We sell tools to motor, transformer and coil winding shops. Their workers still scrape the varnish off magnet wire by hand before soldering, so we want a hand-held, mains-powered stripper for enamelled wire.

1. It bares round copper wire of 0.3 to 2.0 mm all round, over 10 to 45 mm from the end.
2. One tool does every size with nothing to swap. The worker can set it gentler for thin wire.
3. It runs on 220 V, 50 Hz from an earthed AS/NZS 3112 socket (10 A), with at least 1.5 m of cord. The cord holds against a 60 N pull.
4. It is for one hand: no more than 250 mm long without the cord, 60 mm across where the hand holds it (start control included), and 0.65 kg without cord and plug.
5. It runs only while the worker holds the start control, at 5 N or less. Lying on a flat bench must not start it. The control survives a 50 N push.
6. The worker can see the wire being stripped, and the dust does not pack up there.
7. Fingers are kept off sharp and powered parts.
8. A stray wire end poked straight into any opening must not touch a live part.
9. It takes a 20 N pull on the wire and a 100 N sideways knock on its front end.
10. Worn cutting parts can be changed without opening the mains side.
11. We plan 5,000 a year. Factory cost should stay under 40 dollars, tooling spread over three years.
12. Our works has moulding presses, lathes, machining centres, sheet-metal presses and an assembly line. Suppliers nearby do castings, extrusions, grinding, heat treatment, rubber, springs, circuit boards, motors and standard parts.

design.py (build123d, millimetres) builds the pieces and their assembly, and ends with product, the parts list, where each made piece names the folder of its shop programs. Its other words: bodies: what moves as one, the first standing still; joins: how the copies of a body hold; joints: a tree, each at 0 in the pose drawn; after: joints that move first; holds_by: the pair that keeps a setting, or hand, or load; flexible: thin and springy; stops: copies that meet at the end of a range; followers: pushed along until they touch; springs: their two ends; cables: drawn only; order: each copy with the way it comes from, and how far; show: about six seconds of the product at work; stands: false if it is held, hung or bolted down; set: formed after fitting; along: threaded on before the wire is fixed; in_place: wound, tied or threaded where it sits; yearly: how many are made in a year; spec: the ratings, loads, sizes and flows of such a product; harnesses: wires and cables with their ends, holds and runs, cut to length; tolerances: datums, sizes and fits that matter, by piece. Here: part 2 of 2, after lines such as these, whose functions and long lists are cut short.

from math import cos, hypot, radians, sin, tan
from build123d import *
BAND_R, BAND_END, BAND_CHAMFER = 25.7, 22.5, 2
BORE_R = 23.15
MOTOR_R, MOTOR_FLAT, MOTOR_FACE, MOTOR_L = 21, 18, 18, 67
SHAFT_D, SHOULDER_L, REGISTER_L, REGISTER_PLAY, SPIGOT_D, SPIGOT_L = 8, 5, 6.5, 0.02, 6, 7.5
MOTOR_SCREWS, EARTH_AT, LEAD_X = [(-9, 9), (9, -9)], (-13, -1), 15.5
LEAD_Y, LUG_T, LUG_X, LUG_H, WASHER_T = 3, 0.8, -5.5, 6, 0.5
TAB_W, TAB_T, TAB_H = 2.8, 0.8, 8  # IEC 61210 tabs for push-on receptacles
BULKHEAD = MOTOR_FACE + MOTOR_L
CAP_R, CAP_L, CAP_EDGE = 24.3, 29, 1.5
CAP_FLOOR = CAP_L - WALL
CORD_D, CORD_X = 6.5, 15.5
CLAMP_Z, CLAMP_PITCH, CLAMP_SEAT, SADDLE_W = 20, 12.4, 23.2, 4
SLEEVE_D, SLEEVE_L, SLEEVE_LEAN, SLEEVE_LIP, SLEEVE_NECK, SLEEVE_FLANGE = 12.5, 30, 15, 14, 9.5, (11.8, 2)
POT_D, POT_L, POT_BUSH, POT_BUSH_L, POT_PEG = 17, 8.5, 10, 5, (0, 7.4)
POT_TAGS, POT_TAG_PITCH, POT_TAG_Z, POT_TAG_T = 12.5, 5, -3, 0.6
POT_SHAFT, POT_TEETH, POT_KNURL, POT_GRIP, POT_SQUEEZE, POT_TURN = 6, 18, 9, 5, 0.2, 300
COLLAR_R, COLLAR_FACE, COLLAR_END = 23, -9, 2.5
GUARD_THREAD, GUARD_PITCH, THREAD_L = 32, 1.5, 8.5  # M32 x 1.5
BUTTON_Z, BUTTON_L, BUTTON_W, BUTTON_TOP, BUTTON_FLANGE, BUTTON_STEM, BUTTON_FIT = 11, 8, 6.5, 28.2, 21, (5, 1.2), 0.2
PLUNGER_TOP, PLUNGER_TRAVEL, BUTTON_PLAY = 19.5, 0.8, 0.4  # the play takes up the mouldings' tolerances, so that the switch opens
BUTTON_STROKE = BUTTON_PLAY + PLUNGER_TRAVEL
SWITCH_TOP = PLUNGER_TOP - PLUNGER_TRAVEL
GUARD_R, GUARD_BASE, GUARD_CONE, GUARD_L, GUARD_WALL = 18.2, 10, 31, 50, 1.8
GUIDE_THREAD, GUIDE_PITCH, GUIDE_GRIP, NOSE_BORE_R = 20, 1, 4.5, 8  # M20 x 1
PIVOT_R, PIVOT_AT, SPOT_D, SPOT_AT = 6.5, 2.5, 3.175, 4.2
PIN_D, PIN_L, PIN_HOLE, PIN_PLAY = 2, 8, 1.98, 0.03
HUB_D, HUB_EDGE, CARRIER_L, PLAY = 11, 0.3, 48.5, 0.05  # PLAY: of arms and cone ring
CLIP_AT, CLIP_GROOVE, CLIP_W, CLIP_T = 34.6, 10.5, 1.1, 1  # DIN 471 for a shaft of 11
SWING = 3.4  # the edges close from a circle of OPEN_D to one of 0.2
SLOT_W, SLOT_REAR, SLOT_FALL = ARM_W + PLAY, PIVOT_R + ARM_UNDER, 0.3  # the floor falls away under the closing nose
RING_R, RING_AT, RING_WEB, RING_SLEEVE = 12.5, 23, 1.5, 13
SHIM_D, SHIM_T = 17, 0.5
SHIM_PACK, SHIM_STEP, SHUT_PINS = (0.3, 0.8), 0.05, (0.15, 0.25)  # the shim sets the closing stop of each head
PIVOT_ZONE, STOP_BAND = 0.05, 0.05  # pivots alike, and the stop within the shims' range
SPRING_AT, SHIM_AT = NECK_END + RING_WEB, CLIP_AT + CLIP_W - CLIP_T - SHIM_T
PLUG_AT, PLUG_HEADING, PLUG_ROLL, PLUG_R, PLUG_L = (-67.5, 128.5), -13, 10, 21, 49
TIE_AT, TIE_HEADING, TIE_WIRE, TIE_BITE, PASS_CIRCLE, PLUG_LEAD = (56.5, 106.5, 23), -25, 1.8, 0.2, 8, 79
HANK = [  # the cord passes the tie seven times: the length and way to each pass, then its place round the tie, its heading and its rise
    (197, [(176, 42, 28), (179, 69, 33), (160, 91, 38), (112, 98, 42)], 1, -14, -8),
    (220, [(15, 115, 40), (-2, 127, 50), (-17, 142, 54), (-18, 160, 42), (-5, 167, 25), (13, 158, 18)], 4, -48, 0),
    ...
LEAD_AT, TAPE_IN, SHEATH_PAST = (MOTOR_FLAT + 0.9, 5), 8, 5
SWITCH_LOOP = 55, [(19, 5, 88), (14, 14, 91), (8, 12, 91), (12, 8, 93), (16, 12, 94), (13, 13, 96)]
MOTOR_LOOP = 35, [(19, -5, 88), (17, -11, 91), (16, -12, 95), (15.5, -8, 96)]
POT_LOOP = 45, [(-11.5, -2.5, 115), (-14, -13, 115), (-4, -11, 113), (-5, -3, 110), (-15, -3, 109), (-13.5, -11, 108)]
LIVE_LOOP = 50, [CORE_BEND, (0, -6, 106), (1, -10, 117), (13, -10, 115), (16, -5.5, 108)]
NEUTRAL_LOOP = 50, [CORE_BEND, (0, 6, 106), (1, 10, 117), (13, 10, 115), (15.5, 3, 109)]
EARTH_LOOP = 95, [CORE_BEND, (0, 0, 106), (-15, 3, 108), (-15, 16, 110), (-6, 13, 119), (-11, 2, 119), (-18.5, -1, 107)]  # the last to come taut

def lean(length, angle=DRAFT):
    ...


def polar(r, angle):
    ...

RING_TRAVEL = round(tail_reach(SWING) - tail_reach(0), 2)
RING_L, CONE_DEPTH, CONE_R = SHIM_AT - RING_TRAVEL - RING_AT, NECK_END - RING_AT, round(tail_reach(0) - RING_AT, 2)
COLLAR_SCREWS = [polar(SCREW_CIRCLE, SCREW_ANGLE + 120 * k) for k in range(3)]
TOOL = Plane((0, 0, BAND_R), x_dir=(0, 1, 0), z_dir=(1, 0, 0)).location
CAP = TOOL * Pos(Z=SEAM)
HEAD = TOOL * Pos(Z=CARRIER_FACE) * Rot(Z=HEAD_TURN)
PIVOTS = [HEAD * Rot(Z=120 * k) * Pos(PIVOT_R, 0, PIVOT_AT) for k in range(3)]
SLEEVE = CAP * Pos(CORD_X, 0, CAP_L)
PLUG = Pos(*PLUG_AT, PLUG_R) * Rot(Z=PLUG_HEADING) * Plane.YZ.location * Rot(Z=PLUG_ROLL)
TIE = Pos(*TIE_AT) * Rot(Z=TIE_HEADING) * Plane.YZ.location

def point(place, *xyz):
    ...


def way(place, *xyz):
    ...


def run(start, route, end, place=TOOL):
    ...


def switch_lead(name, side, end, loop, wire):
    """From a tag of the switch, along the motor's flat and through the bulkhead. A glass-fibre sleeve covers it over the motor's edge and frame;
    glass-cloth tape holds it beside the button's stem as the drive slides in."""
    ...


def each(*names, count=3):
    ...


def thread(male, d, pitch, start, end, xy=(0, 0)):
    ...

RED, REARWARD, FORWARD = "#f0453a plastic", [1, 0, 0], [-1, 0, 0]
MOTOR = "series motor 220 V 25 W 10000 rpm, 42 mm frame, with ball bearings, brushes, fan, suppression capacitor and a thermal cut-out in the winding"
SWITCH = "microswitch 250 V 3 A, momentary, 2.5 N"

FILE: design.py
POT = "potentiometer 16 mm 470k 250 V, with insulating case, bush and knurled split shaft of 6 mm"
CORD_SET = "type I mains plug 250 V 10 A, moulded on 1.9 m of 3 x 0.75 mm2 cord, hanked with a twist tie"
HOOK_UP, MOTOR_AMPS, POT_AMPS = "AWG22 PTFE 600 V", 0.12, 0.02
POT_TAG = CAP * Pos(1 - POT_TAGS, 0, CAP_FLOOR + POT_TAG_Z - POT_TAG_T / 2)
SLEEVE_AXIS, SLEEVE_GRIP = SLEEVE * Rot(Y=SLEEVE_LEAN), SLEEVE_L - 6
PASSES = [f"tie {k + 1}" for k in range(len(HANK))]
BLADES = [(k + 1, at) for k, at in enumerate(PIVOTS)]

product = {
    "name": "Hand-held enamelled wire stripper",
    "yearly": 5000,
    "pieces": {
        "Housing": {"folder": "housing", "material": "ABS V0", "finish": RED},
        "Rear cap": {"folder": "rear_cap", "material": "ABS V0", "finish": RED},
        "Collar": {"folder": "collar", "material": "PA6 V0", "finish": "#ececee plastic", "set": True,
                   "threads": [thread(True, GUARD_THREAD, GUARD_PITCH, COLLAR_FACE - THREAD_L, COLLAR_FACE)]},
        "Guard": {"folder": "guard", "material": "PC", "finish": "clear",
                  "threads": [thread(False, GUARD_THREAD, GUARD_PITCH, 0, -GUARD_BASE), thread(True, GUIDE_THREAD, GUIDE_PITCH, -GUARD_L - GUIDE_GRIP, -GUARD_L)]},
        "Wire guide": {"folder": "wire_guide", "material": "PA6", "finish": "#f1ecdc plastic", "threads": [thread(False, GUIDE_THREAD, GUIDE_PITCH, 0, -GUIDE_GRIP)]},
        "Button": {"folder": "button", "material": "ABS V0", "finish": RED},
        "Knob": {"folder": "knob", "material": "ABS", "finish": "black plastic"},
        "Cord sleeve": {"folder": "cord_sleeve", "material": "rubber EPDM", "finish": "black rubber"},
        "Cord clamp": {"folder": "cord_clamp", "material": "PA6-GF30 V0", "finish": "#ececee plastic"},
        "Control board": {"folder": "control_board", "material": "FR4", "finish": "green plastic"},
        "Carrier": {"folder": "carrier", "material": "steel C45", "finish": "blackened steel"},
        "Blade arm": {"folder": "blade_arm", "material": "steel C45", "finish": "blackened steel"},
        "Blade tip": {"folder": "blade_tip", "material": "tungsten carbide", "finish": "dark grey steel"},
        "Cone ring": {"folder": "cone_ring", "material": "free-cutting steel 11SMnPb30", "finish": "dark grey steel"},
        "Return spring": {"folder": "return_spring", "material": "spring steel", "finish": "steel"},
        "Pivot pin": {"bought": "ISO2338 2x8"},
        "Shim": {"bought": f"shim ring DIN 988 11 x 17 x {SHIM_T}, selected at assembly: {SHIM_PACK[0]} to {SHIM_PACK[1]} in steps of {SHIM_STEP}, "
                           f"to a shut circle of {SHUT_PINS[0]} to {SHUT_PINS[1]}", "material": "spring steel", "finish": "steel"},
        "Circlip": {"bought": "circlip DIN 471 11 x 1", "material": "spring steel", "finish": "blackened steel", "flexible": True},
        "Motor": {"bought": MOTOR, "material": "steel", "finish": "zinc steel", "grams": 270,
                  "threads": [*[thread(False, 2.5, 0.45, 0, 10, xy) for xy in COLLAR_SCREWS],
                              *[thread(False, 3, 0.5, MOTOR_L, MOTOR_L - 8, xy) for xy in (*MOTOR_SCREWS, EARTH_AT)]]},
        "Motor shaft": {"bought": MOTOR, "material": "steel", "finish": "steel", "threads": [thread(True, SPIGOT_D, 1, -REGISTER_L - SPIGOT_L, -REGISTER_L)]},
        "Switch": {"bought": SWITCH, "material": "PBT-GF30 V0", "finish": "black plastic", "grams": 1},
        "Switch plunger": {"bought": SWITCH, "material": "PBT-GF30 V0", "finish": "white plastic"},
        "Potentiometer": {"bought": POT, "material": "PBT-GF30 V0", "finish": "black plastic", "grams": 4, "threads": [thread(True, POT_BUSH, 0.75, 0, POT_BUSH_L)]},
        "Potentiometer shaft": {"bought": POT, "material": "PA6-GF30", "finish": "black plastic"},
        "Potentiometer nut": {"bought": "panel nut M10 x 0.75", "material": "steel", "finish": "zinc steel", "threads": [thread(False, POT_BUSH, 0.75, 0, 2)]},
        "Earth lug": {"bought": "earth ring terminal M3", "material": "brass", "finish": "brass"},
        "Earth washer": {"bought": "DIN137 M3"},
        "Earth screw": {"bought": "ISO7045 M3x6"},
        "Collar screw": {"bought": "ISO4762 M2.5x25", "finish": "blackened steel"},  # with a locking patch on the thread
        "Motor washer": {"bought": "DIN137 M3"},
        "Motor screw": {"bought": "ISO7045 M3x8"},
        "Cap screw": {"bought": "TAPPING 2.9x13"},
        "Clamp screw": {"bought": "TAPPING 2.2x9.5"},
        "Plug": {"bought": CORD_SET, "material": "PVC", "finish": "#26262b plastic", "grams": 35},
        "Plug blade": {"bought": CORD_SET, "material": "brass", "finish": "nickel"},
        "Earth blade": {"bought": CORD_SET, "material": "brass", "finish": "nickel"},
        "Twist tie": {"bought": CORD_SET, "material": "PVC", "finish": "black plastic", "flexible": True},
    },
    "bodies": {
        "frame": ["Housing-1"],
        "head": ["Motor shaft-1", "Carrier-1", *each("Pivot pin"), "Shim-1", "Circlip-1"],
        **{f"blade {n}": [f"Blade arm-{n}", f"Blade tip-{n}"] for n, _ in BLADES},
        "ring": ["Cone ring-1"],
        "button": ["Button-1"],
        "plunger": ["Switch plunger-1"],
        "knob": ["Knob-1", "Potentiometer shaft-1"],
    },
    "joins": [
        *[[f"Blade tip-{n}", f"Blade arm-{n}", "solder"] for n, _ in BLADES],  # silver brazed by torch, not soft soldered
        *[[f"Pivot pin-{n}", "Carrier-1", "press"] for n, _ in BLADES],
        ["Knob-1", "Potentiometer shaft-1", "press"],
        ["Collar-1", "Switch-1", "stake"],
    ],
    "joints": [
        {"name": "spin", "type": "hinge", "on": "frame", "moves": "head", "at": point(HEAD, 0, 0, CARRIER_L), "axis": FORWARD},
        *[{"name": f"close {n}", "type": "hinge", "on": "head", "moves": f"blade {n}", "at": point(at, 0, 0, 0), "axis": way(at, 0, 1, 0),
           "range": [0, SWING]} for n, at in BLADES],  # centrifugal force shuts them, the spring opens them through the cone ring
        {"name": "link", "type": "slide", "on": "head", "moves": "ring", "at": point(HEAD, 0, 0, SPRING_AT), "axis": REARWARD, "range": [0, RING_TRAVEL]},
        {"name": "start", "type": "slide", "on": "frame", "moves": "button", "at": point(TOOL, BORE_R, 0, BUTTON_Z), "axis": [0, -1, 0],
         "range": [0, BUTTON_STROKE], "holds_by": "hand"},  # the switch's own spring returns the button, all but its play
        {"name": "trip", "type": "slide", "on": "frame", "moves": "plunger", "at": point(TOOL, SWITCH_TOP, 0, BUTTON_Z), "axis": [0, -1, 0],
         "range": [0, PLUNGER_TRAVEL]},
        {"name": "speed", "type": "hinge", "on": "frame", "moves": "knob", "at": point(CAP, 0, 0, CAP_L), "axis": FORWARD, "range": [0, POT_TURN],
         "holds_by": ["Potentiometer shaft-1", "Potentiometer-1"]},
    ],
    "stops": [
        *[{"joint": f"close {n}", "at": 0, "between": [f"Blade arm-{n}", "Carrier-1"]} for n, _ in BLADES],
        {"joint": "link", "at": RING_TRAVEL, "between": ["Cone ring-1", "Shim-1"]},
        {"joint": "start", "at": 0, "between": ["Button-1", "Housing-1"]},
        {"joint": "start", "at": BUTTON_STROKE, "between": ["Button-1", "Switch-1"]},
    ],
    "followers": [{"joint": "link", "between": ["Cone ring-1", *each("Blade arm")], "toward": -1},
                  {"joint": "trip", "between": ["Switch plunger-1", "Button-1"], "toward": -1}],
    "springs": [{"copy": "Return spring-1", "from": ["ring", point(HEAD, 0, 0, SPRING_AT)], "to": ["head", point(HEAD, 0, 0, SHIM_AT)]}],
    "harnesses": [  # one series loop: live, the board's fuse and triac, the switch, the motor, neutral
        switch_lead("Switch lead", 1, {"board": {"board": "Control board-1", "ref": "J2"}}, SWITCH_LOOP,
                    ["A1", "board.1", "switch.COM", f"{HOOK_UP} red", MOTOR_AMPS]),
        switch_lead("Motor lead", -1, {"motor": {"on": "Motor-1", "by": f"flag {TAB_W}", "at": point(TOOL, LEAD_X, -LEAD_Y, BULKHEAD + TAB_H), "out": REARWARD,
                                                 "exit": [0, 0, -1], "row": [0, 1, 0], "after": "Motor screw-2"}}, MOTOR_LOOP,
                    ["MOTOR", "switch.NO", "motor.1", f"{HOOK_UP} black", MOTOR_AMPS]),
        {"name": "Speed leads", "after": "Potentiometer-1",  # on the wiper and the clockwise end, so that turning right gives more speed
         "ends": {"pot": {"on": "Potentiometer-1", "by": "solder", "at": point(POT_TAG, 0, -POT_TAG_PITCH / 2), "out": FORWARD,
                          "pins": {"wiper": point(POT_TAG, 0, 0), "cw": point(POT_TAG, 0, -POT_TAG_PITCH)}},
                  "board": {"board": "Control board-1", "ref": "RV1"}},
         "runs": [{"via": run("pot", POT_LOOP, "board"), "cover": "white sleeve", "dressed": True}],
         "wires": [["POT", "board.1", "pot.cw", f"{HOOK_UP} orange", POT_AMPS], ["DELAY", "board.2", "pot.wiper", f"{HOOK_UP} violet", POT_AMPS]]},
        {"name": "Mains cord", "after": "Plug-1",
         "ends": {"plug": {"on": "Plug-1", "by": "mould", "at": point(PLUG, 0, 0, PLUG_L), "out": way(PLUG, 0, 0, 1)},
                  "sheath": {"by": "strip", "at": point(CAP, CORD_X, 0, CLAMP_Z - SHEATH_PAST), "along": FORWARD},
                  "board": {"board": "Control board-1", "ref": "J1"},
                  "motor": {"on": "Motor-1", "by": f"spade {TAB_W}", "at": point(TOOL, LEAD_X, LEAD_Y, BULKHEAD + TAB_H), "out": REARWARD, "row": [0, 0, 1],
                            "after": "Earth screw-1", "fitted_in_place": True},
                  "earth": {"on": "Motor-1", "drawn": "Earth lug-1", "by": "ring M3", "at": point(TOOL * Pos(*EARTH_AT, BULKHEAD), LUG_X, 0, LUG_H), "out": REARWARD,
                            "after": "Earth lug-1", "fitted_in_place": True}},
         "holds": {"clamp": {"by": "Cord clamp-1", "at": point(CAP, CORD_X, 0, CLAMP_Z), "along": REARWARD, "after": "Clamp screw-2"},
                   "sleeve": {"by": "Cord sleeve-1", "at": point(SLEEVE_AXIS, 0, 0, SLEEVE_GRIP), "along": way(SLEEVE_AXIS, 0, 0, 1)},
                   **{name: {"by": "tape", "on": "Twist tie-1", "at": point(TIE * Rot(Z=360 * place / len(HANK)), 0, PASS_CIRCLE),
                             "along": [*polar(1, heading), lean(1, rise)], "after": "Twist tie-1"} for name, (*_, place, heading, rise) in zip(PASSES, HANK)}},
         "runs": [*[{"via": run("sheath", loop, end), "dressed": True} for loop, end in ((LIVE_LOOP, "board"), (NEUTRAL_LOOP, "motor"), (EARTH_LOOP, "earth"))],
                  ["sheath", SHEATH_PAST, "clamp", CAP_L - CLAMP_Z + SLEEVE_GRIP, "sleeve"],
                  *[run(start, loop[:2], end, Pos()) for start, loop, end in zip(["sleeve", *PASSES], HANK, PASSES)], [PASSES[-1], PLUG_LEAD, "plug"]],
         "cables": [{"kind": "3x0.75 mains cable H05VV-F", "d": CORD_D, "from": "plug", "to": "sheath", "amps": MOTOR_AMPS}],  # ready-made; the wires are its cores
         "wires": [["L", "sheath.1", "board.1", "0.75 mm2 brown", MOTOR_AMPS], ["PE", "sheath.2", "earth.1", "0.75 mm2 green-yellow"],
                   ["N", "sheath.3", "motor.2", "0.75 mm2 blue", MOTOR_AMPS]]},
    ],
    "order": [
        {"put": ["Housing-1"]},
        {"put": ["Button-1"], "path": [[0, -10, 0], [-25, 0, 0]]},  # the housing lies on the button's rim until the drive is in
        {"group": "drive", "steps": [
            {"put": ["Collar-1"]},
            {"put": ["Switch-1", "Switch plunger-1"], "from": REARWARD, "travel": 15},
            {"put": ["Motor-1", "Motor shaft-1"], "from": REARWARD, "travel": 25},
            {"put": each("Collar screw"), "from": FORWARD, "travel": 40}]},
        {"put": ["@drive"], "from": FORWARD, "travel": 100},
        {"put": each("Motor washer", count=2), "from": REARWARD, "travel": 30},
        {"put": each("Motor screw", count=2), "from": REARWARD, "travel": 30},
        {"group": "cutter", "steps": [
            {"put": ["Carrier-1"]},
            *[step for n, at in BLADES for step in (
                {"group": f"knife {n}", "steps": [{"put": [f"Blade arm-{n}"]}, {"put": [f"Blade tip-{n}"], "from": FORWARD, "travel": 10}]},
                {"put": [f"@knife {n}"], "from": way(at, 1, 0, 0), "travel": 15},
                {"put": [f"Pivot pin-{n}"], "from": way(at, 0, -1, 0), "travel": 15})],
            *[{"put": [name], "from": REARWARD, "travel": 30} for name in ("Cone ring-1", "Return spring-1", "Shim-1", "Circlip-1")]]},  # the shim is gauged first
        {"group": "tail", "steps": [
            {"put": ["Rear cap-1"]},
            {"put": ["Potentiometer-1", "Potentiometer shaft-1"], "from": FORWARD, "travel": 55},
            {"put": ["Potentiometer nut-1"], "from": REARWARD, "travel": 25},
            {"put": ["Knob-1"], "from": REARWARD, "travel": 20},
            {"put": ["Cord sleeve-1"], "from": REARWARD, "travel": 10},
            # the cord comes tied up, with its plug on; its free end goes through the sleeve before its terminals are crimped on
            {"put": ["Plug-1", "Plug blade-1", "Plug blade-2", "Earth blade-1"], "from": [0, 0, 1], "travel": 50},
            {"put": ["Twist tie-1"], "in_place": "tied"},
            {"put": ["Cord clamp-1"], "path": [[0, -1, 0], [-25, 0, 0]]},
            {"put": each("Clamp screw", count=2), "from": [0, 1, 0], "travel": 15}]},
        # the tail is held beside the housing while its wires are connected, the earth first
        {"put": ["Earth lug-1"], "from": REARWARD, "travel": 30},
        {"put": ["Earth washer-1"], "from": REARWARD, "travel": 30},
        {"put": ["Earth screw-1"], "from": REARWARD, "travel": 30},
        {"put": ["Control board-1"], "from": REARWARD, "travel": 20},
        {"put": ["@tail"], "from": REARWARD, "travel": 20},
        {"put": each("Cap screw", count=2), "from": REARWARD, "travel": 45},
        {"put": ["@cutter"], "from": FORWARD, "travel": 35},  # a pin through the lock hole holds the spindle
        {"put": ["Guard-1"], "from": FORWARD, "travel": 55},
        {"put": ["Wire guide-1"], "from": FORWARD, "travel": 10},
    ],
    "show": [
        {"move": {"speed": 200}, "seconds": 0.8},
        {"move": {"start": BUTTON_STROKE}, "seconds": 0.3},
        {"move": {"spin": 360, **{f"close {n}": SWING for n, _ in BLADES}}, "seconds": 1.2},
        {"move": {"spin": 1800}, "seconds": 2.2, "steady": True},
        {"move": {"start": 0}, "seconds": 0.3},
        {"move": {"spin": 2160, **{f"close {n}": 0 for n, _ in BLADES}}, "seconds": 1.2},
    ],
    "tolerances": {
        "Carrier": {"datums": [[*polar(PIVOT_R, 60), 0], [(HUB_D - PLAY) / 2, 0, SPRING_AT]],
                    "features": [*[{"at": point(Rot(Z=120 * k), PIVOT_R, side * (SLOT_W + PIN_L) / 4, PIVOT_AT), "size": "H7", "position": PIVOT_ZONE}
                                   for k in range(3) for side in (-1, 1)],
                                 {"at": [(CLIP_GROOVE + HUB_D) / 4, 0, CLIP_AT + CLIP_W], "place": STOP_BAND}]},
        "Cone ring": {"datums": [[(CONE_R + RING_R) / 2, 0, 0], [HUB_D / 2, 0, RING_L / 2]],
                      "features": [{"at": [(HUB_D + RING_SLEEVE) / 4, 0, RING_L], "place": STOP_BAND}]},
    },
    "stands": False,
    "spec": {
        "volts": 220, "watts": 25, "grams": 500, "size": [None, None, 2 * BAND_R],
        "mates": [["Plug-1", "AS/NZS 3112 type I plug"], ["Carrier-1", "M6"]],  # the socket, and the thread of a spare head
        "loads": [{"on": "Carrier-1", "newtons": 20, "way": FORWARD}, {"joint": "start", "newtons": 50},
                  {"on": "Wire guide-1", "newtons": 100, "way": [0, 0, 1]}],  # the wire's pull, a thumb's full force, a knock on the nose
    },
}
